**Steel plate grab with rotator for excavators**

**Who needs it**
- Plant hirers and road crews who lay, lift and stack steel road plates.
- Today someone stands at the plate and hooks on chains. The driver should do the job alone.

**What it must do**
- Carry 3,500 kg: one plate or a stack, 1,200 to 1,500 mm wide and up to 3 m long.
- Get under a plate that lies flat on the ground, and lift it when picked up to 150 mm off centre.
- Close with at least 18 kN at the tips, in 3 s or less.
- Keep hold of the load if a hose bursts.
- Turn endlessly: a quarter turn with full load in 10 s or less, never faster than 35 rpm.
- Offer two hooks for chain slings, and the gripping oil at two flat-face quick couplings that turn with the grab.

**Limits**
- 400 kg at most.
- Shut and standing: 1,750 mm high, 1,000 mm wide, 1,200 mm long.
- Works in rain, sand and grit, and gets knocked about. Greased on site.

**What it connects to**
- The carrier's link: 30 mm pin, 73 mm between the grab's lugs, 36 mm free below the pin's centre.
- Four hoses with G1/4 ends. Gripping: 350 bar, flow adjustable up to 120 l/min. Turning: 210 bar, 25 l/min.
- No electricity.

**Business**
- 60 a year.
- Works cost of 7,000 euros or less. At this volume, tooling has to stay small.
- Processes and suppliers are open.

## Design

## What a wide, heavy plate does to the jaws

The pin carries 3,500 kg plus 360 kg of grab: 3,860 × 9.81 = 37.9 kN.

Each jaw swings on a level shaft, and the shafts are 270 mm apart. On a 1,500 mm plate, half the payload (17.2 kN) hangs 750 − 135 = 615 mm outside each shaft. That weight swings the jaw inward with 10.6 kN·m, so the load helps to hold itself. The cylinder adds its own moment, and the plate's edges take the sum. This case sizes the frames.

The shut jaws set the cylinder. The tips are then 879 mm below the shafts and the lever is only 137 mm high, so 18 kN needs 18 × 879 / 137 = 115 kN.

## Fitting a long cylinder between short levers

| Choice | Option | Outcome |
|---|---|---|
| Jaw drive | One upright cylinder | With the same 351 mm stroke it is 549 mm long retracted. On 911 mm of jaw and under 342 mm of socket and rotator, that makes 1,802 mm: too high |
| | A cylinder for each jaw | Two sets of barrel, seals and holding valves; loses on cost |
| | **One level cylinder, floating between two yokes** | Chosen |
| Turning | Worm-driven slewing ring | Holds without creep, but adds gearing, and a plate that strikes something loads its teeth |
| | Bought rotator | Least development, but normally one pair of outlets; the quick couplings would need a manifold below it |
| | **Own vane motor, shaft driven directly** | Chosen; costs more fine machining and testing |

The lever pins are 450 mm apart with the jaws shut and about 99 mm apart when open. No cylinder with this stroke fits between them. Each yoke therefore reaches outward from its pins, 250 mm at the front and 200 mm at the rear, to a cylinder that is 900 mm long when extended. Pushing out shuts the jaws, so gripping uses the large piston area.

A 63 mm bore gives 105 kN, which is too little. With a 70 mm bore, less the 12.7 mm feed tube, 35 × π/4 × (70² − 12.7²) = 130 kN. That makes 20.3 kN at the shut tips, or 18.3 kN if a tenth is lost to friction. The force at the tips rises as the jaws open.

Two timing links keep the jaws in step. A plate 150 mm off centre puts about 10 kN in each. One jammed jaw puts about 100 kN there, and 100 × 460 / 350, or about 130 kN, if prying drives the cylinder up to its valve's 460 bar. On pins overhung from a single 16 mm link, that would mean 830 MPa in the pins and 1,250 MPa in the link. So a 9.5 mm inner link joins each pair of pins on the ears' other side. The 30 mm pins, now held at both ends, see 130 × 24.4 × 20.8 / 45.2 = 1,460 N·m at most. That is 570 MPa, and quenched and tempered 42CrMo4 yields at 750 MPa.

## Open frames meant to slip under steel

Each jaw has two arms on a hub, two cross tubes and two legs. The feet end in a 2 mm edge, bevelled from below. From 1,200 mm of opening on, that edge is the jaw's lowest point, so it meets a flat plate at the ground.

On the 1,500 mm plate the lever is 164 mm high, so the cylinder gives 21.3 kN·m. With the weight's 10.6 kN·m, the edge 622 mm below the shaft is squeezed with 31.9 / 0.622 = 51 kN. The upper tube passes this from legs to arms. If the lower tube's help is ignored, each arm takes 7.0 kN·m in bending and 8.6 kN·m in torsion. A 66.7 mm tube with a 12.7 mm wall would bear that once, at about 400 MPa, but its welds would last only about 4,000 such grips.

The tube is therefore 101.6 mm in diameter, with the same wall: 99 MPa in bending and 61 MPa in shear. I count on 100,000 full grips, or 40 a day for ten years of 250 days. For these welds I take class 56 of EN 1993-1-9, and 80 in shear, with a safety factor of 1.35. That allows 56 × ∛20 / 1.35 = 113 MPa and 80 × ⁵√20 / 1.35 = 108 MPa. (99 / 113)³ + (61 / 108)⁵ = 0.73, which is below 1.

Both stresses together make 145 MPa. A plate that catches on one foot alone doubles this, and 460 bar raises it to 350 MPa. S355 yields at 355 MPa, which leaves no margin, so this tube is 42CrMo4.

## Oil that holds, oil that turns

A non-return valve and a counterbalance valve sit in the cylinder's end block, with no hose between them and the piston. The counterbalance valve is set to 460 bar, 1.3 times gripping pressure, so that it reseats above it. At 460 bar the barrel's bore sees 46 × (95.25² + 70²) / (95.25² − 70²) = 154 MPa.

The motor has two opposite chambers, so its oil puts no side load on the bearings. A thrust bearing carries the hanging load; two PTFE-lined bushes take side load and tilt.

| Axis | Needed | Given |
|---|---|---|
| Jaws, shut | 18 kN at the tips | 20.3 kN before friction |
| Rotator, full load | 3,500 × (1.5² + 3²) / 12 = 3,280 kg·m²; 206 N·m for a quarter turn in 10 s | 21 × 50 × (54² − 45²) / 1,000 = 940 N·m before losses |

The motor takes 280 cm³ a turn, so 25 l/min would spin it at 89 rpm. A 1.3 mm orifice in each turning port holds it to about 30 rpm.

Gripping oil crosses a swivel at the shaft's top and runs down inside the shaft. Two DN8 hoses make one loop from there to the end block and turn with the grab. Their bend stays over 60 mm, against a least radius of 55 mm. The couplings tap the same drillings.

## Sixty a year: cut, turned, welded

The cost aim rules out forgings and large castings. Both jaws share arms, legs, feet, tubes and gussets; only the lever ears differ. One casting pattern is worth having, for the rotator's top, where lugs, ports and bearing seat meet in one piece.

| Pieces | Material | Process and what it asks |
|---|---|---|
| Saddle, hose guard, yoke cheeks | S355 | Laser and bending; the saddle's bolt holes are drilled after bending |
| Ears, webs, ribs, gussets | S355 | Laser; seats bored |
| Arms, legs, feet, arches, pivot bars, end plates, timing links, inner links | Wear steel 450 HB | Flat cutting; preheat where welded |
| Hubs, upper tubes | 42CrMo4 | Turned hollow bar, welded with preheat |
| Main shafts, yoke pins | 42CrMo4 | Turned, induction hardened, ground |
| Barrel, rod, end block | S355 | Turned and milled; bore ground, rod chromed |
| Rotator top | Ductile iron | Sand cast with 2° draft, then machined |
| Rotator base, piston, gland | Ductile iron | Turned from continuously cast bar |
| Cam ring, rotor shaft | 42CrMo4 | Turned, milled, ground |
| Vanes; wear plate | 16MnCr5; phosphor bronze | Milled and case hardened; turned |

Bearings, bushes, seals, valve cartridges, fittings, hooks and hoses are bought.

## Putting it together, and greasing it

1. Weld jaws, yokes and head on mandrels that fill the bored seats. Press in the bushes.
2. Join the shut jaws with the timing links. From between the ears, slip the inner links onto the pins, then shims and circlips. Lower in the cylinder with its yokes and pin it.
3. Lower the head, push in both main shafts, and fit nuts and locking strip.
4. Press the thrust bearing's washer onto the bare rotor shaft, after the wear plate, which can't pass it. Close the rotator from the base up.
5. Drop the rotator's shaft into the socket. Fit cross pin, clip and hoses.

Nipples sit in the ends of the main shafts, yoke pins and link pins; those at the flags are sunk. One cross pin and two hose nuts free the rotator from the grab.

## Verdict against the brief

| Target | Verdict |
|---|---|
| 3,500 kg | Sized for single lifts, and the upper tubes' welds for 100,000 full grips by calculation, but the hubs' welds for 80,000 at most; proof load to be tested |
| Plates 1,200 to 1,500 mm wide | Single plates: met, opens to 1,900 mm. Stacks: not shown; 3,500 kg of 1,500 × 3,000 mm plates is 99 mm high, and the legs lean in over it, so the toes' hold beneath has to be worked out |
| Under a flat plate | Not shown: the edge is lowest, but 2 mm thick, and the grab must not press down. Hard ground, sand and grit to be tested; if it butts, the edge must be thinner |
| 150 mm off centre | Across the jaws: met, 750 + 150 = 900 mm where the toes reach 950, and about 10 kN in each timing link, sized for 130. Along the plate: to be tested |
| 18 kN at the tips | Not shown: 20.3 kN before friction, so losses must stay under 11%. To be measured; if they are higher, the bore must grow |
| Closing in 3 s | Met: 351 / 175 = 2.0 s, with the carrier set to 40 l/min |
| Hose burst | Valves sit at the piston; to be tested |
| Quarter turn in 10 s | To be tested: needs 206 N·m of the 940 N·m before losses |
| 35 rpm | To be tested: about 30 rpm |
| Hooks and couplings | Fitted; hooks to be proof loaded |
| 400 kg | Met: about 345 kg of pieces and 15 kg of weld, hoses, oil and paint make 360 kg |
| 1,750 × 1,000 × 1,200 mm | Met: 1,568 × 885 × 1,002 mm |
| Carrier's link and ports | Met: 30 mm bore, 73 mm between lugs, 36 mm free; four G1/4 ports |
| Endless turning, no electricity | Met: the oil crosses a swivel; nothing is electric |
| Rain, grit, knocks; greasing | Twelve nipples fitted; wear and knocks to be tested |
| 7,000 euros | Not costed; shared flat parts and a single casting serve it, but it must be priced before release |

These weak spots stay open:
- Full-pressure grips on the widest plates limit the upper tubes' fatigue life, to 100,000 by calculation. Their weld toes are ground, and need inspecting, as a crack there can drop the plate. The interval is still to be set.
- The hubs' welds last less. Between ear and arm, half the cylinder's 21.3 kN·m twists a hub of 82.55 mm with a 50.8 mm bore. That makes 113 MPa in shear, where 108 is allowed for 100,000 grips. So they reach 100,000 × (108 / 113)⁵, or about 80,000 full grips at most, as bending adds to it. They need inspecting too, and the hub needs a thicker wall, with its bending worked out.
- The yoke arms bend, because the pins pull 24 mm beside the webs. The eyes draw in by an estimated 1.3 mm, with 1.6 mm free at the guard tube. At 460 bar the front eyes just touch it, so the webs need more room there.
- The rotator has no brake. Trapped oil holds it, and it can creep. The buyer has to say how much is allowed.
- No bearing takes upward thrust, so the grab must not press down. Crews will, so a thrust washer is needed above the rotor.
- One jaw jammed alone puts about 100 kN on each timing link. The hanging grab swings away from such a knock, but it must not be used to pry. Crews will try it on a stuck plate, and a broken pin would let the next load lurch, so links and pins are sized for the 130 kN that prying can reach.

design.py (build123d, millimetres) builds the pieces and their assembly, and ends with product, the parts list, where each made piece names the folder of its shop programs. Its other words: bodies: what moves as one, the first standing still; joins: how the copies of a body hold; joints: a tree, each at 0 in the pose drawn; holds_by: the pair that keeps a setting, or hand, or load; stops: copies that meet at the end of a range; loops: pins that close a linkage; followers: pushed along until they touch; springs: their two ends; cables: drawn only; order: each copy with the way it comes from, and how far; show: about six seconds of the product at work; stands: false if it is held, hung or bolted down; mounted: what a wall, door or bench holds; part_of: the larger machine; carries: the load of its use; yearly: how many are made in a year; spec: the ratings, loads, sizes and flows of such a product; drives: what moves each axis; tools: tool points with their payload. Part 1 of 3:

FILE: design.py
"""Hydraulic steel plate grab for excavators, with its rotator: x along the cross tubes, y the closing direction."""
from collections import namedtuple
from functools import cache
from math import asin, atan2, cos, degrees, hypot, pi, radians, sin, sqrt, tan

from build123d import *


# ---------------------------------------------------------------- stock and standards
T5, T6, T10, T13, T16, T19, T25, T32 = 4.76, 6.35, 9.53, 12.7, 15.88, 19.05, 25.4, 31.75  # plate gauges
WELD_PLAY = 0.4  # on the diameter of a cut hole that a tube is welded into
LEAD, RELIEF = 1, 4  # lead-in chamfer; groove at a thread's end
BEND_K = 0.43
Thread = namedtuple("Thread", "d pitch core")
M5, M6, M10, M8_FINE, M10_FINE = Thread(5, 0.8, 4.2), Thread(6, 1, 5), Thread(10, 1.5, 8.5), Thread(8, 1, 7), Thread(10, 1, 9)
M16_FINE, M20_FINE = Thread(16, 1.5, 14.5), Thread(20, 1.5, 18.5)
M36_FINE, M42_FINE, M74_FINE = Thread(36, 2, 34), Thread(42, 2, 40), Thread(74, 2, 72)
G14, G12 = Thread(13.16, 1.337, 11.8), Thread(20.96, 1.814, 19)  # ISO 228 G1/4, G1/2
Drilling = namedtuple("Drilling", "at along d depth thread tapped", defaults=(None, 0))
UP, DOWN = (0, 0, 1), (0, 0, -1)
SIDES = (-1, 1)
NUT_AF, NUT_H = 55, 18  # ISO 8675 M36x2
NUT_POCKET_AF = NUT_AF + 0.8
NIPPLE_RECESS_D, NIPPLE_RECESS = 24, 10
DOWEL_D = 8


def polar(r, angle, *z):
    return (r * cos(radians(angle)), r * sin(radians(angle)), *z)


def tapped(at, along, thread, depth, drilled=None):
    return Drilling(at, along, thread.core, drilled or depth + 2 * thread.pitch, thread, depth)


# ---------------------------------------------------------------- jaws: X outward from the shaft, Y up, Z along it
PIVOT_Y, PIVOT_Z = 135, 911
SWING, STROKE = 65, 351  # 1900 between the toes
HUB_D, HUB_BORE, HUB_END = 82.55, 50.8, 190
SHAFT_D, MAIN_BUSH_D, MAIN_BUSH_L = 45, 55, 45
ARM_IN, ARM_R, ARM_END_R, LEG_OUT, LEG_R = 151, 63, 80, 429, 78
ARM_OUT, LEG_IN = ARM_IN + T19, LEG_OUT - T19
UPPER_TUBE, UPPER_D, LOWER_D, LOWER_WALL, TUBE_END = (178, -393), 101.6, 60.325, 9.525, LEG_OUT - 4
UPPER_WALL, UPPER_MOUTH = 12.7, 3  # this tube takes the jaw's torque; its diameter is set by its welds' fatigue
LEG_LEAN, TUBE_PITCH = 6, 310
LOWER_TUBE = polar(TUBE_PITCH, LEG_LEAN - 90)  # from the upper tube
ARM_OUTLINE = [(0, 0, ARM_R), (34, -252, -60), (*UPPER_TUBE, ARM_END_R), (176, -226, 60)]
LEG_OUTLINE = [(0, 0, LEG_R), (-123, -258, -100), (-61, -452), (-61, -493), (8, -503, 15), (42, -493), (67, -405, 20)]
UPPER_COLLAR, LOWER_COLLAR = (UPPER_D + WELD_PLAY, 124, 11), (LOWER_D + WELD_PLAY, 76, 8)  # bore, outside, length
GUSSET, HEEL_GUSSET = (122, 112, 55), (144, 129, 70)  # along the tube, along the plate, clipped corner
GUSSET_LAND, HEEL_GUSSET_LEAN = 5, -3
HUB_GUSSET_OUTLINE = [(0, 132), (0, 66), (46, 15), (85, 15), (85, 0), (114, 0), (114, 5), (5, 132)]
HUB_GUSSET_LEAN = 37
TOE = (48, -879)  # its edge's underside
FOOT_L, FOOT_W, FOOT_SLOT, TOE_W, TOE_L = 166, 46, 69, 32, 58
TOE_EDGE, TOE_RISE, TOE_BEVEL = 2, 7.5, 25  # with the toes 1200 or more apart, the edge is the lowest part of the jaw
TOE_BEVEL_L, SOLE = TOE_RISE / tan(radians(TOE_BEVEL)), TOE[1] - TOE_RISE
EAR_IN, EAR_HUB_R, EAR_EYE_R, EAR_LOBE_R = 70, 52, 42, 33
EAR_OUT = EAR_IN + T32
YOKE_PIN, FRONT_LINK_PIN = (90, 137), (-31, 102)
REAR_LINK_PIN = (-102, -29)  # keeps the jaws within 0.4 degrees of each other
EAR_LEVER = [(0, 0, EAR_HUB_R), (63, 22, 22), (95, 84, -10), (*YOKE_PIN, EAR_EYE_R)]
FRONT_EAR_OUTLINE = [*EAR_LEVER, (15, 176, -40), (*FRONT_LINK_PIN, EAR_LOBE_R)]
REAR_EAR_OUTLINE = [*EAR_LEVER, (-82, 98, -60), (*REAR_LINK_PIN, EAR_LOBE_R)]
YOKE_PIN_D, YOKE_BUSH_D, LINK_PIN_D, LINK_BUSH_D, EAR_BUSH_L = 35, 45, 30, 38, 30
RUNNING, PRESS = 0.06, 0.07  # off and on a diameter
PIN_PLAY = 0.25  # off a greased pin: its seats are bored first, then welded in line on a mandrel
SIDE_PLAY = 1.75
LINK_IN, LINK_R = EAR_OUT + 0.6, 30
LINK_SPAN = (2 * PIVOT_Y + FRONT_LINK_PIN[0] + REAR_LINK_PIN[0], FRONT_LINK_PIN[1] - REAR_LINK_PIN[1])
LINK_L = hypot(*LINK_SPAN)
LINK_PIN_HEAD_D, LINK_PIN_HEAD, LINK_PIN_L = 38, 4, 64
SHIM = (LINK_PIN_D + 0.2, 42, 1)  # DIN 988; its thickness is chosen to leave the link 0.5 to 1 of end play
INNER_LINK_AT = LINK_IN + T16 - EAR_IN + 0.2  # from the timing link's outer face; it holds the pins' other ends
CIRCLIP_D, CIRCLIP_T, CIRCLIP_AT = 28.6, 1.5, INNER_LINK_AT + T10 + SHIM[2] + 0.1  # DIN 471 30x1.5

# ---------------------------------------------------------------- head: origin midway between the shafts
SADDLE_X, SADDLE_Y, SADDLE_TOP, SHOULDER, BEND_R = 209, 118, 315, 93, 20
SADDLE_FOOT_Y, SADDLE_WAIST = 133, 189
BEND_SETBACK = (BEND_R + T13) * tan(radians(22.5))
BEND_CENTRES = [(SADDLE_X - BEND_R - T13, SADDLE_TOP - SHOULDER - BEND_SETBACK), (SADDLE_X - SHOULDER - BEND_SETBACK, SADDLE_TOP - BEND_R - T13)]
HOSE_HOLE_D, DOUBLER_X = 72, 98
ARCH_Y, ARCH_FOOT = 112, 193
ARCH_OPENING = [(0, 250, -25), (72, 276, 25), (112, 219, -32), (157, 214, 9), (189, ARCH_FOOT)]
BAR_IN, BAR_TOP, BAR_R = HUB_END + 1, 49, 38
BAR_OUT = BAR_IN + T25
SHAFT_FLAG, YOKE_FLAG = (29, 47, 15, T10), (27, 48, 14, T6)  # radius at the pin, reach, radius at the screw, thickness
FLAG_PLAY = 0.5
STRIP_R, STRIP_W, STRIP_BOLT_Y = 41, 50, 80
SHAFT_PROUD = 0.5  # the nut tightens on the shaft's shoulder, and leaves the bars and hubs free
SHAFT_L, SHAFT_THREAD_L = 2 * BAR_OUT + SHAFT_PROUD, NUT_H + 2
SOCKET_BOLT, SOCKET_BOLT_HOLE, FLANGE_LOBE_R = 62, 17.5, 20
SOCKET_D, SOCKET_H, SOCKET_SPIGOT_D, SOCKET_SPIGOT, NOTCH_W, NOTCH = 107, 84, 84, 12, 60, 12
SOCKET_Z = PIVOT_Z + SADDLE_TOP + T16
STEM_D = 69  # the 69 mm standard shaft of rotators
SOCKET_BORE = STEM_D + 0.5  # outlasts the weld's shrinkage
CROSS_PIN_D, CROSS_PIN_Z, CROSS_PIN_L, CROSS_PIN_HEAD_D, CROSS_PIN_HEAD = 25, 1278, 130, 31, 8
CLIP_AT, CLIP_WIRE, CLIP_HOLE_D = SOCKET_D + 3.5, 5, 5.5  # DIN 11024, for pins of 21 to 26
HOOK_PLATE, HOOK_BOLTS, HOOK_T, HOOK_BOLT_HOLE = (92, 106, 14), (29, 37), 22, 13.5
LATCH_PIVOT, LATCH_W = (33, 60), 12

# ---------------------------------------------------------------- yokes: X outward from the pins, Y up, Z along them
FRONT_REACH, REAR_REACH = 250, 200  # from the pins to the end plate
YOKE_EYE_R, YOKE_H, YOKE_OVERHANG = 41, 70, T32 + 2
WEB_OUT = EAR_IN - SIDE_PLAY
WEB_IN = WEB_OUT - T13
CHEEK_IN, CHEEK_BEND_AT, CHEEK_BEND, CHEEK_L = EAR_OUT + SIDE_PLAY, 92, 5, 166
RIB_START, RIB_W, RIB_T, RIB_INSET = 64, 8, T10, 1
END_PLATE_R, STUD_HOLE_D, LOCK_SCREW_AT, CLOCK_DOWEL_AT = 48, 37, 44, 30
YOKE_PIN_L = CHEEK_IN + T13 + T6 - WEB_IN - 0.5
DATA_PLATE = (98, 48, 0.76)
HOSE_CLIP_AT, HOSE_CLIP_W, HOSE_CLIP_WALL, HOSE_CLIP_TAB, CLIP_STUD_X, CLIP_STUD_L = 80, 15, 3, 2, 97, 12  # on the front yoke's far rib

# ---------------------------------------------------------------- cylinder: Z from the front end plate to the rear, Y up
CYLINDER_L = 2 * (PIVOT_Y + YOKE_PIN[0]) + FRONT_REACH + REAR_REACH
BORE, BARREL_D, ROD_D, ROD_BORE = 70, 95.25, 44.45, 19.05  # 20 kN at the shut toes
BLOCK_D, BLOCK_L, BLOCK_SPIGOT, BLOCK_FLAT, STUD_L = 107, 64, 13, 36, T32 + NUT_H + 1
PISTON_L, PISTON_D, PISTON_WALL, GLAND_L, GLAND_FLANGE = 42, BORE - 0.6, 11, 55, 8
PISTON_AT = BLOCK_L + BLOCK_SPIGOT + STROKE
GLAND_AT = PISTON_AT + PISTON_L
BARREL_L = GLAND_AT + GLAND_L - GLAND_FLANGE - BLOCK_L
BARREL_THREAD, STUD_THREAD = 27, NUT_H + 7
ROD_THREAD = PISTON_L - PISTON_WALL  # the rod's whole end bears on the floor of the piston's pocket
GUIDE_W, GUIDE_T = 9.7, 1.5
PISTON_GROOVES = [(BORE - 2 * GUIDE_T, 2.5, GUIDE_W), (BORE - 15.5, 17.85, 6.3), (BORE - 2 * GUIDE_T, 29.8, GUIDE_W)]  # floor, start, width; the seal's to ISO 7425-1
GLAND_GROOVES = [(ROD_D + 2 * GUIDE_T, 13, GUIDE_W), (ROD_D + 10, 27, 11), (ROD_D + 8, 46, 5)]  # guide ring, rod seal, wiper
GLAND_RING_GROOVE, BACK_UP_W = (BORE - 5.6, 5, 6.2), 1.4  # for an O-ring with a back-up ring behind it
GLAND_BORE, GLAND_RECESS_D, GLAND_RECESS, GLAND_NOSE = ROD_D + 0.4, 52, 9, 20
CAP_L, CAP_STEP, GUARD_D, GUARD_WALL, GUARD_L = 16, 6, 107.95, 3.175, 400
ROD_COLLAR, ROD_SPIGOT = 6, 12
ROD_AT = GLAND_AT - ROD_THREAD
ROD_L = CYLINDER_L - CAP_L - ROD_COLLAR - ROD_AT
FEED_D, FEED_WALL, FEED_AT, FEED_L = 12.7, 2.381, 4, 458  # takes oil to the rod's side; it floats in two seals, and a screw keeps it from drifting
FEED_TAIL_D, FEED_TAIL_L, FEED_RAMP = 11.2, 55, 3
FEED_HOLE_D, FEED_SEAT_D, FEED_SEAT_L, FEED_WAY_D = 12.75, 12.8, 17, 12.5  # in the piston; in the end block
FEED_SEAL_GROOVE, FEED_RING_GROOVE = (17.6, 4, 3.2), (16.6, 66, 3.3)  # likewise
VALVE_X, VALVE_AT, OPEN_PORT_AT, GALLERY_Y, PILOT_Y = 25, 42, 12, 17, -14
INTO_FLAT, BLOCK_FACE = (0, -1, 0), BLOCK_L + BLOCK_SPIGOT
BLOCK_LEAN = 15  # leads the hoses over the far web
PILOT_ANGLE = degrees(atan2(PILOT_Y, VALVE_X))
BLOCK_PORTS = [tapped((0, BLOCK_FLAT, OPEN_PORT_AT), INTO_FLAT, G14, 15, BLOCK_FLAT), tapped((0, BLOCK_FLAT, VALVE_AT), INTO_FLAT, G14, 15, 22)]  # opening, closing
VALVE_MOUTHS = [(s * VALVE_X, BLOCK_FLAT, VALVE_AT) for s in SIDES]
VALVE_THREADS = [tapped(at, INTO_FLAT, M20_FINE, 14, 23) for at in VALVE_MOUTHS]
VALVE_SEATS, PILOT_SEAT = [Drilling(at, INTO_FLAT, 14, 39) for at in VALVE_MOUTHS], Drilling(VALVE_MOUTHS[1], INTO_FLAT, 8, 53)  # reamed
SEAL_RAMP = 30  # a cone leads each of the cartridges' seals into its seat
VALVE_RAMPS = [(VALVE_THREADS, M20_FINE.d, 0, 1.2), (VALVE_SEATS, VALVE_SEATS[0].d, VALVE_THREADS[0].depth, 0.6), ([PILOT_SEAT], PILOT_SEAT.d, VALVE_SEATS[0].depth, 0.6)]  # holes, diameter, depth, width
FEED_WAY = Drilling((0, 0, BLOCK_FACE), DOWN, FEED_WAY_D, BLOCK_FACE - FEED_AT + 2)
FEED_SCREW_HOLE, FEED_SCREW_AT = tapped((0, -6, OPEN_PORT_AT), INTO_FLAT, M5, 8.5, 10.5), -3  # reached through the opening port
BLOCK_GALLERIES = [  # from the valves to the piston, between the valves, and the pilot line
    *[Drilling((s * VALVE_X, 2, BLOCK_FACE), DOWN, 8, BLOCK_FACE - VALVE_AT) for s in SIDES],
    tapped((-BLOCK_D / 2, GALLERY_Y, VALVE_AT), (1, 0, 0), M10_FINE, 16, BLOCK_D / 2 + VALVE_X),
    tapped(polar(BLOCK_D / 2, PILOT_ANGLE, VALVE_AT), polar(-1, PILOT_ANGLE, 0), M8_FINE, 11, 50),
    Drilling(polar(CLOCK_DOWEL_AT, -90 - BLOCK_LEAN, 0), UP, DOWEL_D, 11)]
HOSE_D, HOSE_X, ADAPTOR_L = 14, (78, 62), 76  # opening and closing hose, where the clip holds them
BANJO_D, BANJO_H, BANJO_OUTLET, BANJO_L, BANJO_TURN, TAIL_TURNS = 22, 27, 19, 30, 42, (150, 140)
TAIL_NUT, TAIL_DROP, TAIL_L = 10, 16, 26  # the hoses' swivel nuts lie under the doubler, where a spanner reaches them

# ---------------------------------------------------------------- rotator: origin under the cam ring, X toward the guard
ROTATOR_Z, ROTATOR_TURN = 1400, -65
BODY_D, RING_D, RING_H, BASE_H, TOP_H, SKIRT_D, SKIRT_H = 164, 152, 50, 52, 27, 168, 24
RIM_D, RIM_H = 167, 7
BOLT_R, BOLT_ANGLES, BOLT_SEAT, BOLT_RECESS_W, FLUTE_D = 72, range(0, 360, 30), -34, 18, 13
RING_DOWEL_R, RING_DOWEL_DEPTH = 70, 10
FACE_GROOVE = (124, 129.4, 1.5)  # for an O-ring 124x2
# The motor has two opposite chambers, so that the oil puts no side load on the bearings
ROTOR_D, CHAMBER_R, LAND_ANGLE, RAMP_R, LAND_GAP, OIL_FILM = 90, 54, 8, 9, 0.04, 0.03  # a land is wider than a slot
VANE_ANGLES, LOBE_TURN = range(45, 360, 90), -25
VANE_T, VANE_L, SLOT_FLOOR, SLOT_PLAY = 12, 23, 21, 0.06  # a vane's root stays under the swivel's journal, which seals it
SHUTTLE_D, SHUTTLE_AT, FLANK_GROOVE_W, FLANK_GROOVE, ROOT_HOLE_D = 8, 13, 6.35, 1.2, 4
SHUTTLE_L = VANE_T - 2 * FLANK_GROOVE
SPRING_D, SPRING_WIRE, SPRING_POCKET_D, SPRING_PITCH, VANE_POCKET, ROTOR_POCKET = 7, 0.8, 8, 26, 14, 2
SPRING_L = ROTOR_POCKET + CHAMBER_R - VANE_L - SLOT_FLOOR + VANE_POCKET - OIL_FILM
WEAR_PLATE_D, WEAR_PLATE_T, WEAR_PLATE_PLAY = 111, 6, 0.1
# A thrust bearing 51114 takes the hanging load, and nothing else; two PTFE-lined bushes, ISO 3547, take side loads and 10 kN m of tilt
THRUST, RADIAL, TOP_BUSH, THRUST_WASHER_T = (70, 95, 18), (70, 75, 15), (60, 65, 10), 5.3
THRUST_SHIM = (75, THRUST[1], 0.5)  # DIN 988; its thickness is chosen to set the rotor's end float
THRUST_AT = -WEAR_PLATE_T - LEAD - THRUST[2]
THRUST_FLOOR = THRUST_AT - THRUST_SHIM[2]
RADIAL_AT = THRUST_FLOOR - 0.5 - RADIAL[2]
THRUST_SEAT, THRUST_JOURNAL, BUSH_PLAY = THRUST[1] + 0.6, THRUST[0] + 0.01, 0.05  # the housing washer finds its own centre; k5
RADIAL_JOURNAL, SPIGOT_D = RADIAL[0] - BUSH_PLAY, TOP_BUSH[0] - BUSH_PLAY
NECK_D, SHAFT_SEAL_GROOVE = RADIAL[0] + 0.3, (81, -47.6, 4.2)  # ISO 7425-2: the case stands under the motor's pressure
JOURNAL_D, JOURNAL_TOP, SPIGOT_TOP, STEM_END = 70, 84, 94, -155
SWIVEL_D = JOURNAL_D - 0.14  # clear of its bore: the bushes guide it
OPEN_GROOVE_Z, CLOSE_GROOVE_Z, OIL_GROOVE_W, OIL_GROOVE_D, CROSS_HOLE_ANGLE, SWIVEL_FEED_D = 60.2, 73.8, 5.6, 58, 20, 7
SWIVEL_SEALS, SWIVEL_SEAL_W, SWIVEL_SEAL_D = (52.5, 65.4, 78.3), 3.2, 62.5  # ISO 7425-1
PASSAGE_Y, PASSAGE_L, RISER_Y, RISER_L = 22, 118, 14.5, 138  # each oil way is drilled from both ends
SIDE_PORT_X, SIDE_PORT_Y, SIDE_PORT_Z, SIDE_FLAT_W = 24, 14, -72, 24  # the flat leaves the whole sealing face of ISO 1179-1 round the port
SHAFT_PASSAGES = [tapped((0, s * PASSAGE_Y, STEM_END), UP, G14, 14, PASSAGE_L) for s in SIDES]  # opening, closing
SHAFT_RISERS = [tapped((0, s * RISER_Y, SPIGOT_TOP), DOWN, M16_FINE, 13, RISER_L) for s in SIDES]
SHAFT_CROSS_HOLES = [Drilling(polar(OIL_GROOVE_D / 2, a, z), polar(-1, a, 0), OIL_GROOVE_W - 0.2, OIL_GROOVE_D / 2 - RISER_Y)
                     for s, z in zip(SIDES, (OPEN_GROOVE_Z, CLOSE_GROOVE_Z)) for a in (s * 90 - CROSS_HOLE_ANGLE, s * 90 + CROSS_HOLE_ANGLE)]
LUG_GAP, LUG_T, LUG_R, LUG_FOOT, LUG_TOP, HANGER_D, HANGER_Z = 73, 18, 27, 46, 168, 30, 136  # the 73 x 30 standard hanger
LINK_ROOM = 36  # under the pin's centre, for the eye of the carrier's link
DOME_D, DOME_TOP, LUG_BOSS, HOOD_PAD, HOOD_SEAT = 90, HANGER_Z - LINK_ROOM - 0.5, (40, 75, 98), (72, 50), 88
DRAFT, CAST_R, BLEND_R = 2, 3, 2.5
TOP_BUSH_AT = JOURNAL_TOP + 0.5
TOP_BORE = TOP_BUSH_AT + TOP_BUSH[2]
PORT_Z, PORT_FACE, SPOT_D, GRIP_PORT_ANGLE, TURN_PORT_ANGLE = 65, 79, 20, 15, 45
PORT_ANGLES = (-TURN_PORT_ANGLE, -GRIP_PORT_ANGLE, GRIP_PORT_ANGLE, TURN_PORT_ANGLE)
KIDNEY, GALLERY, GALLERY_DEPTH, OIL_HOLE_D = (52, 16, 17, 34), (58, 4, 25, 205), 3.5, 5  # radius, width, from and to
THROTTLE_D = 1.3  # the turning ports' orifices hold the grab to 30 rpm
HOOD_SCREW = (61, 10)
HOOD_START, HOOD_BEND_AT, HOOD_SLOPE, HOOD_L, HOOD_W, HOOD_R = 52, 82, 32, 88, 84, 7  # it leaves room for banjos on the ports
HOOD_SIDE = [(8, 0), (37, 45), (HOOD_L, 15), (HOOD_L, 0)]  # along the roof, down from its bend
COUPLING_X, COUPLING_AT, COUPLING_HEX_AT = 79, 42, 14  # a spanner reaches the adaptor's hexagon outside the flat
COUPLING_ADAPTOR_L = COUPLING_X - SIDE_PORT_X - TAIL_DROP


# ---------------------------------------------------------------- sketches and features that many pieces share
def belt(*wheels):
    """An outline like a belt, anticlockwise round (x, y, radius): a hollow for a negative radius, a corner for none."""
    wheels = [(Vector(w[0], w[1]), w[2] if len(w) > 2 else 0) for w in wheels]
    runs = []
    for (a, ra), (b, rb) in zip(wheels, wheels[1:] + wheels[:1]):
        heading = atan2((b - a).Y, (b - a).X) + asin((ra - rb) / (b - a).length)
        out = Vector(sin(heading), -cos(heading))
        runs.append((a + out * ra, b + out * rb, Vector(cos(heading), sin(heading))))
    edges = []
    for (start, end, way), (onward, _, _) in zip(runs, runs[1:] + runs[:1]):
        edges.append(Edge.make_line(start, end))
        if (onward - end).length > 1e-6:
            edges.append(Edge.make_tangent_arc(end, way, onward))
    return Face(Wire(edges))


def mirrored(wheels):
    """The right half of an outline, from the bottom up, and its left half."""
    return [*wheels, *[(-w[0], *w[1:]) for w in reversed(wheels) if w[0]]]


def turned(*steps, mode=Mode.ADD):
    """Revolves the half section through (diameter, z) about Z."""
    revolve(Face(Wire.make_polygon([(d / 2, 0, z) for d, z in steps])), Axis.Z, mode=mode)


def ring(inner, outer, start, width, mode=Mode.ADD):
    turned((inner, start), (outer, start), (outer, start + width), (inner, start + width), mode=mode)


def prism(across_flats, start, height, mode=Mode.ADD):
    corners = [polar(across_flats / sqrt(3), a, start) for a in range(0, 360, 60)]
    extrude(Face(Wire.make_polygon(corners)), height, dir=UP, mode=mode)


def drill(*holes, pointed=False):
    def cutter(hole, d, depth):
        return Solid.make_cylinder(d / 2, depth + 3, Plane(Vector(hole.at) - Vector(hole.along) * 3, z_dir=hole.along))

    add([cutter(h, h.d, h.depth) for h in holes], mode=Mode.SUBTRACT)
    if pointed:
        floors = [Plane(Vector(h.at) + Vector(h.along) * h.depth, z_dir=h.along) for h in holes]
        add([Solid.make_cone(h.d / 2, 0, h.d / 2 / tan(radians(59)), floor) for h, floor in zip(holes, floors)], mode=Mode.SUBTRACT)
    if threaded := [h for h in holes if h.thread]:
        add([cutter(h, h.thread.d, h.tapped) for h in threaded], mode=Mode.SUBTRACT)


def nut_pockets(*places):
    """Twelve points take an M36 nut wherever it comes tight."""
    for place in places:
        for turn in (0, 30):
            extrude(Pos(*place) * belt(*[polar(NUT_POCKET_AF / sqrt(3), a + turn) for a in range(0, 360, 60)]), T6, dir=UP, mode=Mode.SUBTRACT)


def through(d, *places):
    with Locations(*places):
        Hole(d / 2)


def seat(d, z, *places):
    """A bored hole with its lead-in at height z."""
    with Locations(*[(*p, z) for p in places]):
        CounterSinkHole(d / 2, d / 2 + LEAD, counter_sink_angle=90)


def round_edges(part, d, z):
    return [e for e in part.edges().filter_by(GeomType.CIRCLE) if abs(e.radius - d / 2) < 0.01 and abs(e.arc_center.Z - z) < 0.01]


@cache
def tube(bore, outside, length, start=0):
    with BuildPart() as piece:
        ring(bore, outside, start, length)
    return piece.part


def grease_way(face, depth, d):
    """From a sunk nipple at the pin's end (z = face) to the middle of its bush."""
    way = 1 if face <= 0 else -1
    return [tapped((0, 0, face + way * NIPPLE_RECESS), (0, 0, way), M8_FINE, 9, depth - NIPPLE_RECESS + 3),
            Drilling((0, d / 2, face + way * depth), (0, -1, 0), 4, d / 2)]


# ---------------------------------------------------------------- jaws
def make_hub():
    with BuildPart() as hub:
        ring(HUB_BORE, HUB_D, -HUB_END, 2 * HUB_END)
        for s in SIDES:
            ring(0, MAIN_BUSH_D, s * HUB_END, -s * MAIN_BUSH_L, Mode.SUBTRACT)
            chamfer(round_edges(hub, MAIN_BUSH_D, s * HUB_END) + round_edges(hub, HUB_D, s * HUB_END), LEAD)
    return hub.part


def ear(outline, link_pin):
    with BuildPart() as piece:
        extrude(belt(*outline), T32)
        through(HUB_D + WELD_PLAY, (0, 0))
        seat(YOKE_BUSH_D, T32, YOKE_PIN)
        seat(LINK_BUSH_D, T32, link_pin)
    return piece.part


def make_front_ear():
    return ear(FRONT_EAR_OUTLINE, FRONT_LINK_PIN)


def make_rear_ear():
    return ear(REAR_EAR_OUTLINE, REAR_LINK_PIN)


def make_arm():
    with BuildPart() as arm:
        extrude(belt(*ARM_OUTLINE), T19)
        through(HUB_D + WELD_PLAY, (0, 0))
        through(UPPER_D + WELD_PLAY, UPPER_TUBE)
    return arm.part


def make_leg():
    with BuildPart() as leg:
        extrude(belt(*LEG_OUTLINE), T19)
        through(UPPER_D + WELD_PLAY, (0, 0))
        through(LOWER_D + WELD_PLAY, LOWER_TUBE)
    return leg.part


def make_upper_tube():
    bore = UPPER_D - 2 * UPPER_WALL
    with BuildPart() as piece:
        ring(bore, UPPER_D, -TUBE_END, 2 * TUBE_END)
        chamfer([e for s in SIDES for e in round_edges(piece, bore, s * TUBE_END)], UPPER_MOUTH)
    return piece.part


def make_lower_tube():
    return tube(LOWER_D - 2 * LOWER_WALL, LOWER_D, 2 * TUBE_END, -TUBE_END)


def collar(bore, outside, length):
    with BuildPart() as piece:
        ring(bore, outside, 0, length)
        fillet(round_edges(piece, outside, length), length - 3)
    return piece.part


def make_upper_collar():
    return collar(*UPPER_COLLAR)


def make_lower_collar():
    return collar(*LOWER_COLLAR)


def gusset(along_tube, along_plate, clip):
    with BuildPart() as piece:
        extrude(belt((clip, 0), (along_tube, 0), (along_tube, GUSSET_LAND), (GUSSET_LAND, along_plate), (0, along_plate), (0, clip)), T13)
    return piece.part


def make_gusset():
    return gusset(*GUSSET)


def make_heel_gusset():
    return gusset(*HEEL_GUSSET)


def make_hub_gusset():
    with BuildPart() as piece:
        extrude(belt(*HUB_GUSSET_OUTLINE), T13)
    return piece.part


def foot_outline():
    slot = (T19 + WELD_PLAY) / 2
    half = [(0, -TOE_W / 2), (TOE_L, -FOOT_W / 2), (FOOT_L, -FOOT_W / 2), (FOOT_L, -slot), (FOOT_SLOT, -slot)]
    return belt(*half, *[(x, -y) for x, y in reversed(half)])


def make_foot():
    with BuildPart() as foot:
        extrude(foot_outline(), T19)
        for bevel in (belt((0, TOE_RISE + TOE_EDGE), (TOE_L, T19), (0, T19)), belt((0, 0), (TOE_BEVEL_L, 0), (0, TOE_RISE))):  # the toe slips under a plate
            extrude(Plane.XZ * bevel, FOOT_W, both=True, mode=Mode.SUBTRACT)
    return foot.part


def link_plate(thickness):
    with BuildPart() as link:
        extrude(belt((0, 0, LINK_R), (LINK_L, 0, LINK_R)), thickness)
        seat(LINK_PIN_D, thickness, (0, 0), (LINK_L, 0))
    return link.part


def make_timing_link():
    return link_plate(T16)


def make_inner_link():
    return link_plate(T10)


LINK_PIN_PROFILE = [(LINK_PIN_D - PIN_PLAY - 2 * LEAD, LINK_PIN_L), (LINK_PIN_D - PIN_PLAY, LINK_PIN_L - LEAD), (LINK_PIN_D - PIN_PLAY, T16 + LEAD),
                    (LINK_PIN_D + PRESS, T16), (LINK_PIN_D + PRESS, 0), (LINK_PIN_HEAD_D, 0), (LINK_PIN_HEAD_D, -LINK_PIN_HEAD)]
LINK_PIN_GREASE = [tapped((0, 0, -LINK_PIN_HEAD), UP, M8_FINE, 9, 40), Drilling((0, LINK_PIN_D / 2, 33), (0, -1, 0), 4, LINK_PIN_D / 2)]


def make_link_pin():
    with BuildPart() as pin:
        turned((0, LINK_PIN_L), *LINK_PIN_PROFILE, (0, -LINK_PIN_HEAD))
        ring(CIRCLIP_D, LINK_PIN_HEAD_D, CIRCLIP_AT, CIRCLIP_T + 0.1, Mode.SUBTRACT)
        drill(*LINK_PIN_GREASE)
    return pin.part


# ---------------------------------------------------------------- head
def saddle_section(r, foot):
    return Plane.XZ * belt(*mirrored([(BEND_CENTRES[0][0] + r, foot), *[(*c, r) for c in BEND_CENTRES]]))


def shoulder(s):
    """The middle of a sloping shoulder: X up the slope, Z out of it."""
    return Plane((s * (SADDLE_X - SHOULDER / 2), 0, SADDLE_TOP - SHOULDER / 2), x_dir=(-s, 0, 1), z_dir=(s, 0, 1))


SOCKET_BOLTS = [(a * SOCKET_BOLT, b * SOCKET_BOLT) for a in SIDES for b in SIDES]
HOOK_HOLES = [(a * HOOK_BOLTS[0], b * HOOK_BOLTS[1]) for a in SIDES for b in SIDES]
SADDLE_HOLES = [*[Drilling((*p, SADDLE_TOP), DOWN, SOCKET_BOLT_HOLE, T13 + 1) for p in SOCKET_BOLTS],
                *[Drilling(tuple(shoulder(s).from_local_coords(p)), tuple(-shoulder(s).z_dir), HOOK_BOLT_HOLE, T13 + 1) for s in SIDES for p in HOOK_HOLES]]


def make_saddle():
    side = mirrored([(SADDLE_FOOT_Y, BAR_TOP), (SADDLE_Y, SADDLE_WAIST), (SADDLE_Y, SADDLE_TOP + 1)])
    with BuildPart() as saddle:
        extrude(saddle_section(BEND_R + T13, BAR_TOP), SADDLE_FOOT_Y + 1, both=True)
        extrude(saddle_section(BEND_R, 0), SADDLE_FOOT_Y + 2, both=True, mode=Mode.SUBTRACT)
        extrude(Plane.YZ * belt(*side), SADDLE_X + 1, both=True, mode=Mode.INTERSECT)
        through(HOSE_HOLE_D, (0, 0, SADDLE_TOP))
        drill(*SADDLE_HOLES)
    return saddle.part


def make_arch():
    r = BEND_R - WELD_PLAY / 2
    with BuildPart() as arch:
        extrude(belt(*mirrored([*ARCH_OPENING, (BEND_CENTRES[0][0] + r, ARCH_FOOT), *[(*c, r) for c in BEND_CENTRES]])), T16)
    return arch.part


def make_doubler():  # spreads the socket's bolts onto both arches
    with BuildPart() as doubler:
        with BuildSketch():
            RectangleRounded(2 * DOUBLER_X, 2 * (ARCH_Y - T16) - WELD_PLAY, 12)
        extrude(amount=T16)
        through(HOSE_HOLE_D, (0, 0))
        through(SOCKET_BOLT_HOLE, *SOCKET_BOLTS)
    return doubler.part


BAR_OUTLINE = mirrored([(80, -54, -30), (PIVOT_Y, 0, BAR_R), (SADDLE_FOOT_Y + 3, BAR_TOP)])
PIVOTS = [(s * PIVOT_Y, 0) for s in SIDES]
FLAG_SCREW_HOLES = [tapped((s * (PIVOT_Y - SHAFT_FLAG[1]), 0, T25 - T10), DOWN, M10, T25 - T10) for s in SIDES]
STRIP_BOLT_HOLES = [tapped((s * STRIP_BOLT_Y, 0, T25), DOWN, M10, T25) for s in SIDES]


def flag_pocket(s):
    head, reach, tail, _ = SHAFT_FLAG
    return belt((s * PIVOT_Y, 0, head + FLAG_PLAY), (s * (PIVOT_Y - reach), 0, tail + FLAG_PLAY))


def make_flag_bar():
    with BuildPart() as bar:
        extrude(belt(*BAR_OUTLINE), T25)
        seat(SHAFT_D, T25 - T10, *PIVOTS)
        for s in SIDES:
            extrude(Pos(0, 0, T25) * flag_pocket(s), T10, dir=DOWN, mode=Mode.SUBTRACT)
        drill(*FLAG_SCREW_HOLES)
    return bar.part


def make_nut_bar():
    with BuildPart() as bar:
        extrude(belt(*BAR_OUTLINE), T25)
        through(SHAFT_D, *PIVOTS)
        drill(*STRIP_BOLT_HOLES)
    return bar.part


SHAFT_END, SHAFT_RELIEF = SHAFT_L + SHAFT_THREAD_L, (M36_FINE.d - 3, SHAFT_L, 1.5 * M36_FINE.pitch)
SHAFT_GREASE = [*grease_way(0, T25 + 1 + MAIN_BUSH_L / 2, SHAFT_D), tapped((0, 0, SHAFT_END), DOWN, M8_FINE, 9, 65),
                Drilling((0, SHAFT_D / 2, SHAFT_END - 62), (0, -1, 0), 4, SHAFT_D / 2)]


def make_main_shaft():
    with BuildPart() as shaft:
        ring(0, SHAFT_D - PIN_PLAY, 0, SHAFT_L)
        ring(0, M36_FINE.d, SHAFT_L, SHAFT_THREAD_L)
        chamfer(round_edges(shaft, SHAFT_D - PIN_PLAY, SHAFT_L) + round_edges(shaft, M36_FINE.d, SHAFT_END), LEAD)
        ring(SHAFT_RELIEF[0], SHAFT_D, *SHAFT_RELIEF[1:], Mode.SUBTRACT)
        ring(0, NIPPLE_RECESS_D, 0, NIPPLE_RECESS, Mode.SUBTRACT)
        drill(*SHAFT_GREASE)
    return shaft.part


def flag_outline(head, reach, tail, _):
    return belt((0, 0, head), (reach, 0, tail))


FLAG_SCREW_CLEARANCE, FLAG_COUNTERSINK = Drilling((SHAFT_FLAG[1], 0, T10), DOWN, 11, T10 + 1), 22.4  # for ISO 10642 M10


def make_shaft_flag():
    with BuildPart() as flag:
        extrude(flag_outline(*SHAFT_FLAG), T10)
        through(SHAFT_D, (0, 0))
        with Locations(FLAG_SCREW_CLEARANCE.at):
            CounterSinkHole(FLAG_SCREW_CLEARANCE.d / 2, FLAG_COUNTERSINK / 2, counter_sink_angle=90)
    return flag.part


def make_locking_strip():
    with BuildPart() as strip:
        extrude(belt(*mirrored([(PIVOT_Y - 54, -STRIP_W / 2 - 25, -25), (PIVOT_Y, 0, STRIP_R), (PIVOT_Y - 54, STRIP_W / 2 + 25, -25)])), T6)
        nut_pockets(*PIVOTS)
        through(11, *[(s * STRIP_BOLT_Y, 0) for s in SIDES])
    return strip.part


def make_socket_flange():
    outline = [w for a in range(0, 360, 90) for w in (polar(131, a, -62), polar(SOCKET_BOLT * sqrt(2), a + 45, FLANGE_LOBE_R))]
    with BuildPart() as flange:
        extrude(belt(*outline), T16)
        through(SOCKET_SPIGOT_D + WELD_PLAY, (0, 0))
        through(SOCKET_BOLT_HOLE, *SOCKET_BOLTS)
    return flange.part


SOCKET_HOLES = [Drilling(polar(SOCKET_D / 2, a, CROSS_PIN_Z - SOCKET_Z), polar(-1, a, 0), CROSS_PIN_D, SOCKET_D) for a in (0, 90)]


def make_socket():
    with BuildPart() as socket:
        ring(SOCKET_BORE, SOCKET_D, 0, SOCKET_H)
        ring(SOCKET_BORE, SOCKET_SPIGOT_D, -SOCKET_SPIGOT, SOCKET_SPIGOT)
        chamfer(round_edges(socket, SOCKET_BORE, SOCKET_H) + round_edges(socket, SOCKET_SPIGOT_D, -SOCKET_SPIGOT), LEAD)
        chamfer(round_edges(socket, SOCKET_D, SOCKET_H), 3)
        with Locations((0, 0, SOCKET_H)):
            Box(2 * SOCKET_D, NOTCH_W, 2 * NOTCH, mode=Mode.SUBTRACT)  # lets the elbows out
        drill(*SOCKET_HOLES)
    return socket.part


CROSS_PIN_PROFILE = [(CROSS_PIN_D - 6, CROSS_PIN_L), (CROSS_PIN_D - 0.2, CROSS_PIN_L - 5), (CROSS_PIN_D - 0.2, 0), (CROSS_PIN_HEAD_D, 0), (CROSS_PIN_HEAD_D, -CROSS_PIN_HEAD)]
CLIP_HOLE = Drilling((CROSS_PIN_D / 2, 0, CLIP_AT), (-1, 0, 0), CLIP_HOLE_D, CROSS_PIN_D + 1)


def make_suspension_pin():
    with BuildPart() as pin:
        turned((0, CROSS_PIN_L), *CROSS_PIN_PROFILE, (0, -CROSS_PIN_HEAD))
        drill(CLIP_HOLE)
    return pin.part


# ---------------------------------------------------------------- yokes
def web(reach):
    end, half = reach + YOKE_OVERHANG, YOKE_H / 2
    with BuildPart() as piece:
        extrude(belt((0, 0, YOKE_EYE_R), (RIB_START, -half), (end, -half), (end, half), (RIB_START, half)), T13)
        through(YOKE_PIN_D, (0, 0))
    return piece.part


def make_front_web():
    return web(FRONT_REACH)


def make_rear_web():
    return web(REAR_REACH)


def rib(reach):
    wide = CHEEK_IN - WEB_OUT
    taper_end = reach + T32 / 2  # the pins pull beside the web, so the rib stays deep as far as the end plate's middle
    deep = wide - (taper_end - CHEEK_BEND_AT) * tan(radians(CHEEK_BEND))
    knee = (CHEEK_BEND_AT - BEND_R * tan(radians(CHEEK_BEND / 2)), wide - BEND_R, BEND_R)
    with BuildPart() as piece:
        extrude(belt((RIB_START, 0), (reach + YOKE_OVERHANG, 0), (reach + YOKE_OVERHANG, RIB_W), (taper_end, deep), knee, (RIB_START, wide)), RIB_T)
    return piece.part


def make_front_rib():
    return rib(FRONT_REACH)


def make_rear_rib():
    return rib(REAR_REACH)


KNEE_START = CHEEK_BEND_AT - BEND_R * tan(radians(CHEEK_BEND / 2))
KNEE_END = KNEE_START + radians(CHEEK_BEND) * (BEND_R + BEND_K * T13)
PRONG_END = KNEE_END + CHEEK_L - 2 * CHEEK_BEND_AT + KNEE_START
CHEEK_OUTLINE = [(0, 0, YOKE_EYE_R), (RIB_START, -YOKE_H / 2), (PRONG_END - 6, -YOKE_H / 2), (PRONG_END - 6, 6 - YOKE_H / 2), (KNEE_END + 1, 0), (82, 11, -11),
                 (PRONG_END, 22), (PRONG_END, YOKE_H / 2), (RIB_START, YOKE_H / 2)]  # in the flat: two prongs that follow the ribs, and the mouth between them
CHEEK_SCREW_HOLE = tapped((YOKE_FLAG[1], 0, T13), DOWN, M10, T13)


@cache
def make_left_cheek():
    flat = belt(*CHEEK_OUTLINE)
    knee = Pos(KNEE_START, 0, -BEND_R) * Rot(0, CHEEK_BEND, 0) * Pos(-KNEE_END, 0, BEND_R)
    with BuildPart() as cheek:
        extrude(flat.split(Plane.YZ.offset(KNEE_START), Keep.BOTTOM), T13, dir=UP)
        revolve(cheek.faces().group_by(Axis.X)[-1], Axis((KNEE_START, 0, -BEND_R), (0, 1, 0)), CHEEK_BEND)
        add([knee * Solid.extrude(f, (0, 0, T13)) for f in Compound(flat.split(Plane.YZ.offset(KNEE_END), Keep.TOP)).faces()])
        seat(YOKE_PIN_D, T13, (0, 0))
        drill(CHEEK_SCREW_HOLE)
    return cheek.part


def make_right_cheek():
    with BuildPart() as cheek:
        add(mirror(make_left_cheek(), Plane.XZ, mode=Mode.PRIVATE))
    return cheek.part


END_PLATE_HOLES = [tapped((-LOCK_SCREW_AT, 0, T32), DOWN, M6, 14), Drilling((0, -CLOCK_DOWEL_AT, 0), UP, DOWEL_D + 0.2, 12)]


def make_end_plate():
    with BuildPart() as plate:
        with BuildSketch():
            Rectangle(2 * WEB_IN, YOKE_H)
            Circle(END_PLATE_R)
            Circle(STUD_HOLE_D / 2, mode=Mode.SUBTRACT)
        extrude(amount=T32)
        drill(*END_PLATE_HOLES)
    return plate.part


def make_lock_plate():
    with BuildPart() as plate:
        extrude(belt((0, 0, 38), (-LOCK_SCREW_AT, 0, 9)), T6)
        nut_pockets((0, 0))
        through(6.6, (-LOCK_SCREW_AT, 0))
    return plate.part


YOKE_PIN_GREASE = grease_way(0, T6 + T13 + SIDE_PLAY + T32 / 2, YOKE_PIN_D)


def make_yoke_pin():
    with BuildPart() as pin:
        ring(0, YOKE_PIN_D - PIN_PLAY, 0, YOKE_PIN_L)
        chamfer(round_edges(pin, YOKE_PIN_D - PIN_PLAY, YOKE_PIN_L), LEAD)
        ring(0, NIPPLE_RECESS_D, 0, NIPPLE_RECESS, Mode.SUBTRACT)
        drill(*YOKE_PIN_GREASE)
    return pin.part


def make_yoke_flag():
    with BuildPart() as flag:
        extrude(flag_outline(*YOKE_FLAG), T6)
        through(YOKE_PIN_D, (0, 0))
        through(11, (YOKE_FLAG[1], 0))
    return flag.part


def make_data_plate():
    with BuildPart() as plate:
        with BuildSketch():
            RectangleRounded(*DATA_PLATE[:2], 3)
        extrude(amount=DATA_PLATE[2])
    return plate.part


# ---------------------------------------------------------------- cylinder
BLOCK_EDGE_R, BLOCK_SPIGOT_D, BLOCK_NECK = 6, BORE - 0.1, 8
STOP_D, STOP_H = 36, 1.5  # the piston stops on this boss, so that oil gets behind it
FEED_SEAT = [(FEED_SEAT_D + 2 * LEAD, BLOCK_FACE), (FEED_SEAT_D, BLOCK_FACE - 2 * LEAD), (FEED_SEAT_D, BLOCK_FACE - FEED_SEAT_L)]


def make_end_block():
    with BuildPart() as block:
        ring(0, BLOCK_D, 0, BLOCK_L - BLOCK_NECK)
        ring(0, BARREL_D, BLOCK_L - BLOCK_NECK, BLOCK_NECK)
        fillet(round_edges(block, BLOCK_D, 0), BLOCK_EDGE_R)
        ring(0, BLOCK_SPIGOT_D, BLOCK_L, BLOCK_SPIGOT - STOP_H)
        ring(0, STOP_D, BLOCK_FACE, -STOP_H)
        ring(0, M36_FINE.d, -STUD_L, STUD_L)
        chamfer(round_edges(block, BLOCK_SPIGOT_D, BLOCK_FACE - STOP_H) + round_edges(block, M36_FINE.d, -STUD_L), LEAD)
        with Locations((0, BLOCK_FLAT, -1)):
            Box(BLOCK_D, BLOCK_D, BLOCK_L - BLOCK_NECK + 1, align=(Align.CENTER, Align.MIN, Align.MIN), mode=Mode.SUBTRACT)  # the valves' face
        drill(*BLOCK_PORTS, *VALVE_THREADS, *VALVE_SEATS, PILOT_SEAT, FEED_WAY, FEED_SCREW_HOLE, *BLOCK_GALLERIES)
        for holes, d, depth, width in VALVE_RAMPS:
            add([Solid.make_cone(d / 2 + width, d / 2, width / tan(radians(SEAL_RAMP)), Plane(h.at, z_dir=h.along).offset(depth)) for h in holes], mode=Mode.SUBTRACT)
        turned((0, BLOCK_FACE), *FEED_SEAT, (0, BLOCK_FACE - FEED_SEAT_L), mode=Mode.SUBTRACT)
        ring(0, *FEED_RING_GROOVE, Mode.SUBTRACT)
    return block.part


BARREL_RELIEF_AT = BARREL_L - BARREL_THREAD - RELIEF
WELD_BEVEL = 12  # the weld goes through the whole wall, with the block's spigot as its backing


def make_barrel():
    with BuildPart() as barrel:
        ring(BORE, BARREL_D, 0, BARREL_L)
        chamfer(round_edges(barrel, BARREL_D, 0), WELD_BEVEL)
        turned((BORE, BARREL_RELIEF_AT - 3), (M74_FINE.core, BARREL_RELIEF_AT), (M74_FINE.d + 0.4, BARREL_RELIEF_AT), (M74_FINE.d + 0.4, BARREL_RELIEF_AT + RELIEF),
               (M74_FINE.d, BARREL_RELIEF_AT + RELIEF), (M74_FINE.d, BARREL_L), (BORE, BARREL_L), mode=Mode.SUBTRACT)  # the seals' lead-in, relief and thread
    return barrel.part


GLAND_SHOULDER = GLAND_L - GLAND_FLANGE
GLAND_PROFILE = [(BORE - 2.1, 0), (BORE - 0.1, 2), (BORE - 0.1, GLAND_NOSE), (M74_FINE.d, GLAND_NOSE + 2), (M74_FINE.d, GLAND_SHOULDER), (BARREL_D, GLAND_SHOULDER), (BARREL_D, GLAND_L)]
GLAND_RELIEF = (M74_FINE.d - 3, GLAND_SHOULDER - RELIEF, RELIEF)
GLAND_SPANNER_HOLES = [Drilling((s * 36, 0, GLAND_L), DOWN, 6, 6) for s in SIDES]


def make_gland():
    with BuildPart() as gland:
        turned((GLAND_RECESS_D, 0), *GLAND_PROFILE, (GLAND_BORE, GLAND_L), (GLAND_BORE, GLAND_RECESS), (GLAND_RECESS_D, GLAND_RECESS))
        for floor, start, width in GLAND_GROOVES:
            ring(0, floor, start, width, Mode.SUBTRACT)
        for floor, start, width in (GLAND_RING_GROOVE, GLAND_RELIEF):
            ring(floor, BARREL_D, start, width, Mode.SUBTRACT)
        drill(*GLAND_SPANNER_HOLES)
    return gland.part


PISTON_RELIEF = (M42_FINE.d + 0.4, PISTON_WALL, RELIEF)
PISTON_SPANNER_HOLES = [Drilling((0, s * 26, 0), UP, 6, 6) for s in SIDES]

def make_piston():
    with BuildPart() as piston:
        ring(FEED_HOLE_D, PISTON_D, 0, PISTON_L)
        chamfer(round_edges(piston, PISTON_D, 0) + round_edges(piston, PISTON_D, PISTON_L), LEAD / 2)
        ring(0, M42_FINE.d, PISTON_WALL, PISTON_L, Mode.SUBTRACT)
        for floor, start, width in PISTON_GROOVES:
            ring(floor, BORE, start, width, Mode.SUBTRACT)
        for floor, start, width in (FEED_SEAL_GROOVE, PISTON_RELIEF):
            ring(0, floor, start, width, Mode.SUBTRACT)
        drill(*PISTON_SPANNER_HOLES)
    return piston.part


ROD_PROFILE = [(M42_FINE.d - 2 * LEAD, 0), (M42_FINE.d, LEAD), (M42_FINE.d, ROD_THREAD), (ROD_D - RUNNING, ROD_THREAD + 3), (ROD_D - RUNNING, ROD_L)]
ROD_RELIEF = (M42_FINE.d - 3, ROD_THREAD - RELIEF, RELIEF)
ROD_OIL_HOLE = Drilling((ROD_D / 2, 0, ROD_THREAD + 7), (-1, 0, 0), 7, ROD_D + 1)


def make_rod():
    with BuildPart() as rod:
        turned((ROD_BORE, 0), *ROD_PROFILE, (ROD_BORE, ROD_L))
        ring(ROD_RELIEF[0], ROD_D, *ROD_RELIEF[1:], Mode.SUBTRACT)
        drill(ROD_OIL_HOLE)
    return rod.part


ROD_END_L, ROD_SPIGOT_D, ROD_COLLAR_D = ROD_COLLAR + CAP_L + STUD_L, ROD_BORE - 0.3, 49.6
ROD_SPANNER_HOLES = [Drilling((s * 10, 0, ROD_END_L), DOWN, 6, 8) for s in SIDES]  # hold the rod while its nut is tightened


def make_rod_end():
    with BuildPart() as end:
        ring(0, ROD_SPIGOT_D, -ROD_SPIGOT, ROD_SPIGOT)
        ring(0, ROD_COLLAR_D, 0, ROD_COLLAR)
        ring(0, M36_FINE.d, ROD_COLLAR, CAP_L + STUD_L)
        chamfer(round_edges(end, ROD_SPIGOT_D, -ROD_SPIGOT) + round_edges(end, M36_FINE.d, ROD_END_L), LEAD)
        drill(*ROD_SPANNER_HOLES)
    return end.part


FEED_PROFILE = [(FEED_TAIL_D - LEAD, 0), (FEED_TAIL_D, LEAD / 2), (FEED_TAIL_D, FEED_TAIL_L), (FEED_D - RUNNING, FEED_TAIL_L + FEED_RAMP),
                (FEED_D - RUNNING, FEED_L - FEED_RAMP), (FEED_TAIL_D, FEED_L)]
FEED_CROSS_HOLE = Drilling((0, FEED_TAIL_D / 2, OPEN_PORT_AT - FEED_AT), INTO_FLAT, M5.d + 1, FEED_TAIL_D + 1)  # oil on one side, the screw on the other


def make_feed_tube():
    bore = FEED_D - 2 * FEED_WALL
    with BuildPart() as feed:
        turned((bore, 0), *FEED_PROFILE, (bore, FEED_L))
        drill(FEED_CROSS_HOLE)
    return feed.part


GUARD_DRAIN = Drilling((0, -GUARD_D / 2, GUARD_L - CAP_STEP - 12), (0, 1, 0), 8, GUARD_WALL + 2)


def make_guard_tube():
    with BuildPart() as guard:
        ring(GUARD_D - 2 * GUARD_WALL, GUARD_D, 0, GUARD_L)
        drill(GUARD_DRAIN)
    return guard.part


CAP_STEP_D, CAP_HOLE_D = GUARD_D - 2 * GUARD_WALL - 0.3, M36_FINE.d + 0.3


def make_guard_cap():
    with BuildPart() as cap:
        ring(CAP_HOLE_D, CAP_STEP_D, 0, CAP_STEP)
        ring(CAP_HOLE_D, GUARD_D, CAP_STEP, CAP_L - CAP_STEP)
        fillet(round_edges(cap, GUARD_D, CAP_L), BLOCK_EDGE_R)
        chamfer(round_edges(cap, CAP_HOLE_D, 0), LEAD / 2)
    return cap.part


# ---------------------------------------------------------------- rotator
RING_DOWELS = [polar(s * RING_DOWEL_R, 105) for s in SIDES]
BASE_BORES = [(WEAR_PLATE_D, 0), (WEAR_PLATE_D, -WEAR_PLATE_T), (THRUST_SEAT + 2 * LEAD, -WEAR_PLATE_T), (THRUST_SEAT, -WEAR_PLATE_T - LEAD), (THRUST_SEAT, THRUST_FLOOR),
              (RADIAL[1] + LEAD, THRUST_FLOOR), (RADIAL[1], THRUST_FLOOR - LEAD / 2), (RADIAL[1], RADIAL_AT), (NECK_D, RADIAL_AT), (NECK_D, -BASE_H)]
BASE_PROFILE = [(BODY_D - 4, 0), (BODY_D, -2), (BODY_D, SKIRT_H + 3 - BASE_H), (SKIRT_D, SKIRT_H - BASE_H), (SKIRT_D, 3 - BASE_H), (SKIRT_D - 6, -BASE_H)]


def bolt_recess(width=BOLT_RECESS_W):
    return belt((BOLT_R, 0, width / 2), (SKIRT_D / 2 + BOLT_RECESS_W / 2, 0, width / 2))


BASE_BOLT_HOLES = [Drilling(polar(BOLT_R, a, 0), DOWN, 11, 1 - BOLT_SEAT) for a in BOLT_ANGLES]
BASE_DOWEL_HOLES = [Drilling((*p, 0), DOWN, DOWEL_D, RING_DOWEL_DEPTH) for p in RING_DOWELS]
FLUTES = [Drilling(polar(BOLT_R + 0.5, a, RING_H), DOWN, FLUTE_D, RING_H + 1) for a in BOLT_ANGLES]


def make_rotator_base():
    with BuildPart() as base:
        turned(*BASE_PROFILE, *reversed(BASE_BORES))
        ring(0, *SHAFT_SEAL_GROOVE, Mode.SUBTRACT)
        ring(*FACE_GROOVE[:2], 0, -FACE_GROOVE[2], Mode.SUBTRACT)
        for a in BOLT_ANGLES:
            extrude(Pos(0, 0, BOLT_SEAT) * Rot(0, 0, a) * bolt_recess(), BASE_H, dir=DOWN, mode=Mode.SUBTRACT)
        drill(*BASE_BOLT_HOLES, *BASE_DOWEL_HOLES)
    return base.part


LOBES = Rot(0, 0, LOBE_TURN)
RING_FACES = [LOBES * Pos(0, 0, RING_H), LOBES * Rot(180, 0, 0)]
TURN_FEEDS = [polar(GALLERY[0] - 2, -TURN_PORT_ANGLE), polar(GALLERY[0], TURN_PORT_ANGLE)]  # over a lower kidney, and over the upper gallery


def cam_track():
    """The vanes' track: two lands that seal on the rotor, four ramps, and two working arcs, each longer than the vanes' pitch."""
    land_r = ROTOR_D / 2 + LAND_GAP
    ramp_end = LAND_ANGLE + 90 - degrees(asin((land_r - RAMP_R) / (CHAMBER_R - RAMP_R)))
    with BuildLine() as track:
        for land in (0, 180):
            CenterArc((0, 0), land_r, land - LAND_ANGLE, 2 * LAND_ANGLE)
            CenterArc((0, 0), CHAMBER_R, land + ramp_end, 180 - 2 * ramp_end)
            for s in SIDES:
                foot, crest = land + s * LAND_ANGLE, land + s * ramp_end
                ramp = Line(polar(land_r, foot), Vector(polar(CHAMBER_R - RAMP_R, crest)) + Vector(polar(RAMP_R, foot)))
                TangentArc(ramp @ 1, polar(CHAMBER_R, crest), tangent=ramp % 1)
    return LOBES * Face(track.wire())


def arc_slot(radius, width, start, end, cutter=0):
    return Face(Edge.make_circle(radius, Plane.XY, start, end).offset_2d((width - cutter) / 2))


def make_cam_ring():
    """Each face has two kidneys at opposite ramps and a gallery between them: the upper face for one turning port, the lower for the other."""
    track, kidney, gallery = cam_track(), arc_slot(*KIDNEY), arc_slot(*GALLERY)
    with BuildPart() as cam:
        ring(0, RING_D, 0, RING_H)
        extrude(track, RING_H, dir=UP, mode=Mode.SUBTRACT)  # hardened; with no cam grinder, the lands are ground and the rest is polished
        for face, inward in zip(RING_FACES, (DOWN, UP)):
            for passage in (kidney, Rot(0, 0, 180) * kidney, gallery):
                extrude(face * passage, GALLERY_DEPTH, dir=inward, mode=Mode.SUBTRACT)
        drill(*FLUTES)
        through(OIL_HOLE_D, TURN_FEEDS[0])
        through(DOWEL_D, *RING_DOWELS)
    return cam.part


def make_wear_plate():  # its upper edges seal and stay sharp
    with BuildPart() as plate:
        ring(ROTOR_D + 2 * OIL_FILM, WEAR_PLATE_D - WEAR_PLATE_PLAY, 0, WEAR_PLATE_T)
        chamfer(round_edges(plate, WEAR_PLATE_D - WEAR_PLATE_PLAY, 0), LEAD)
    return plate.part
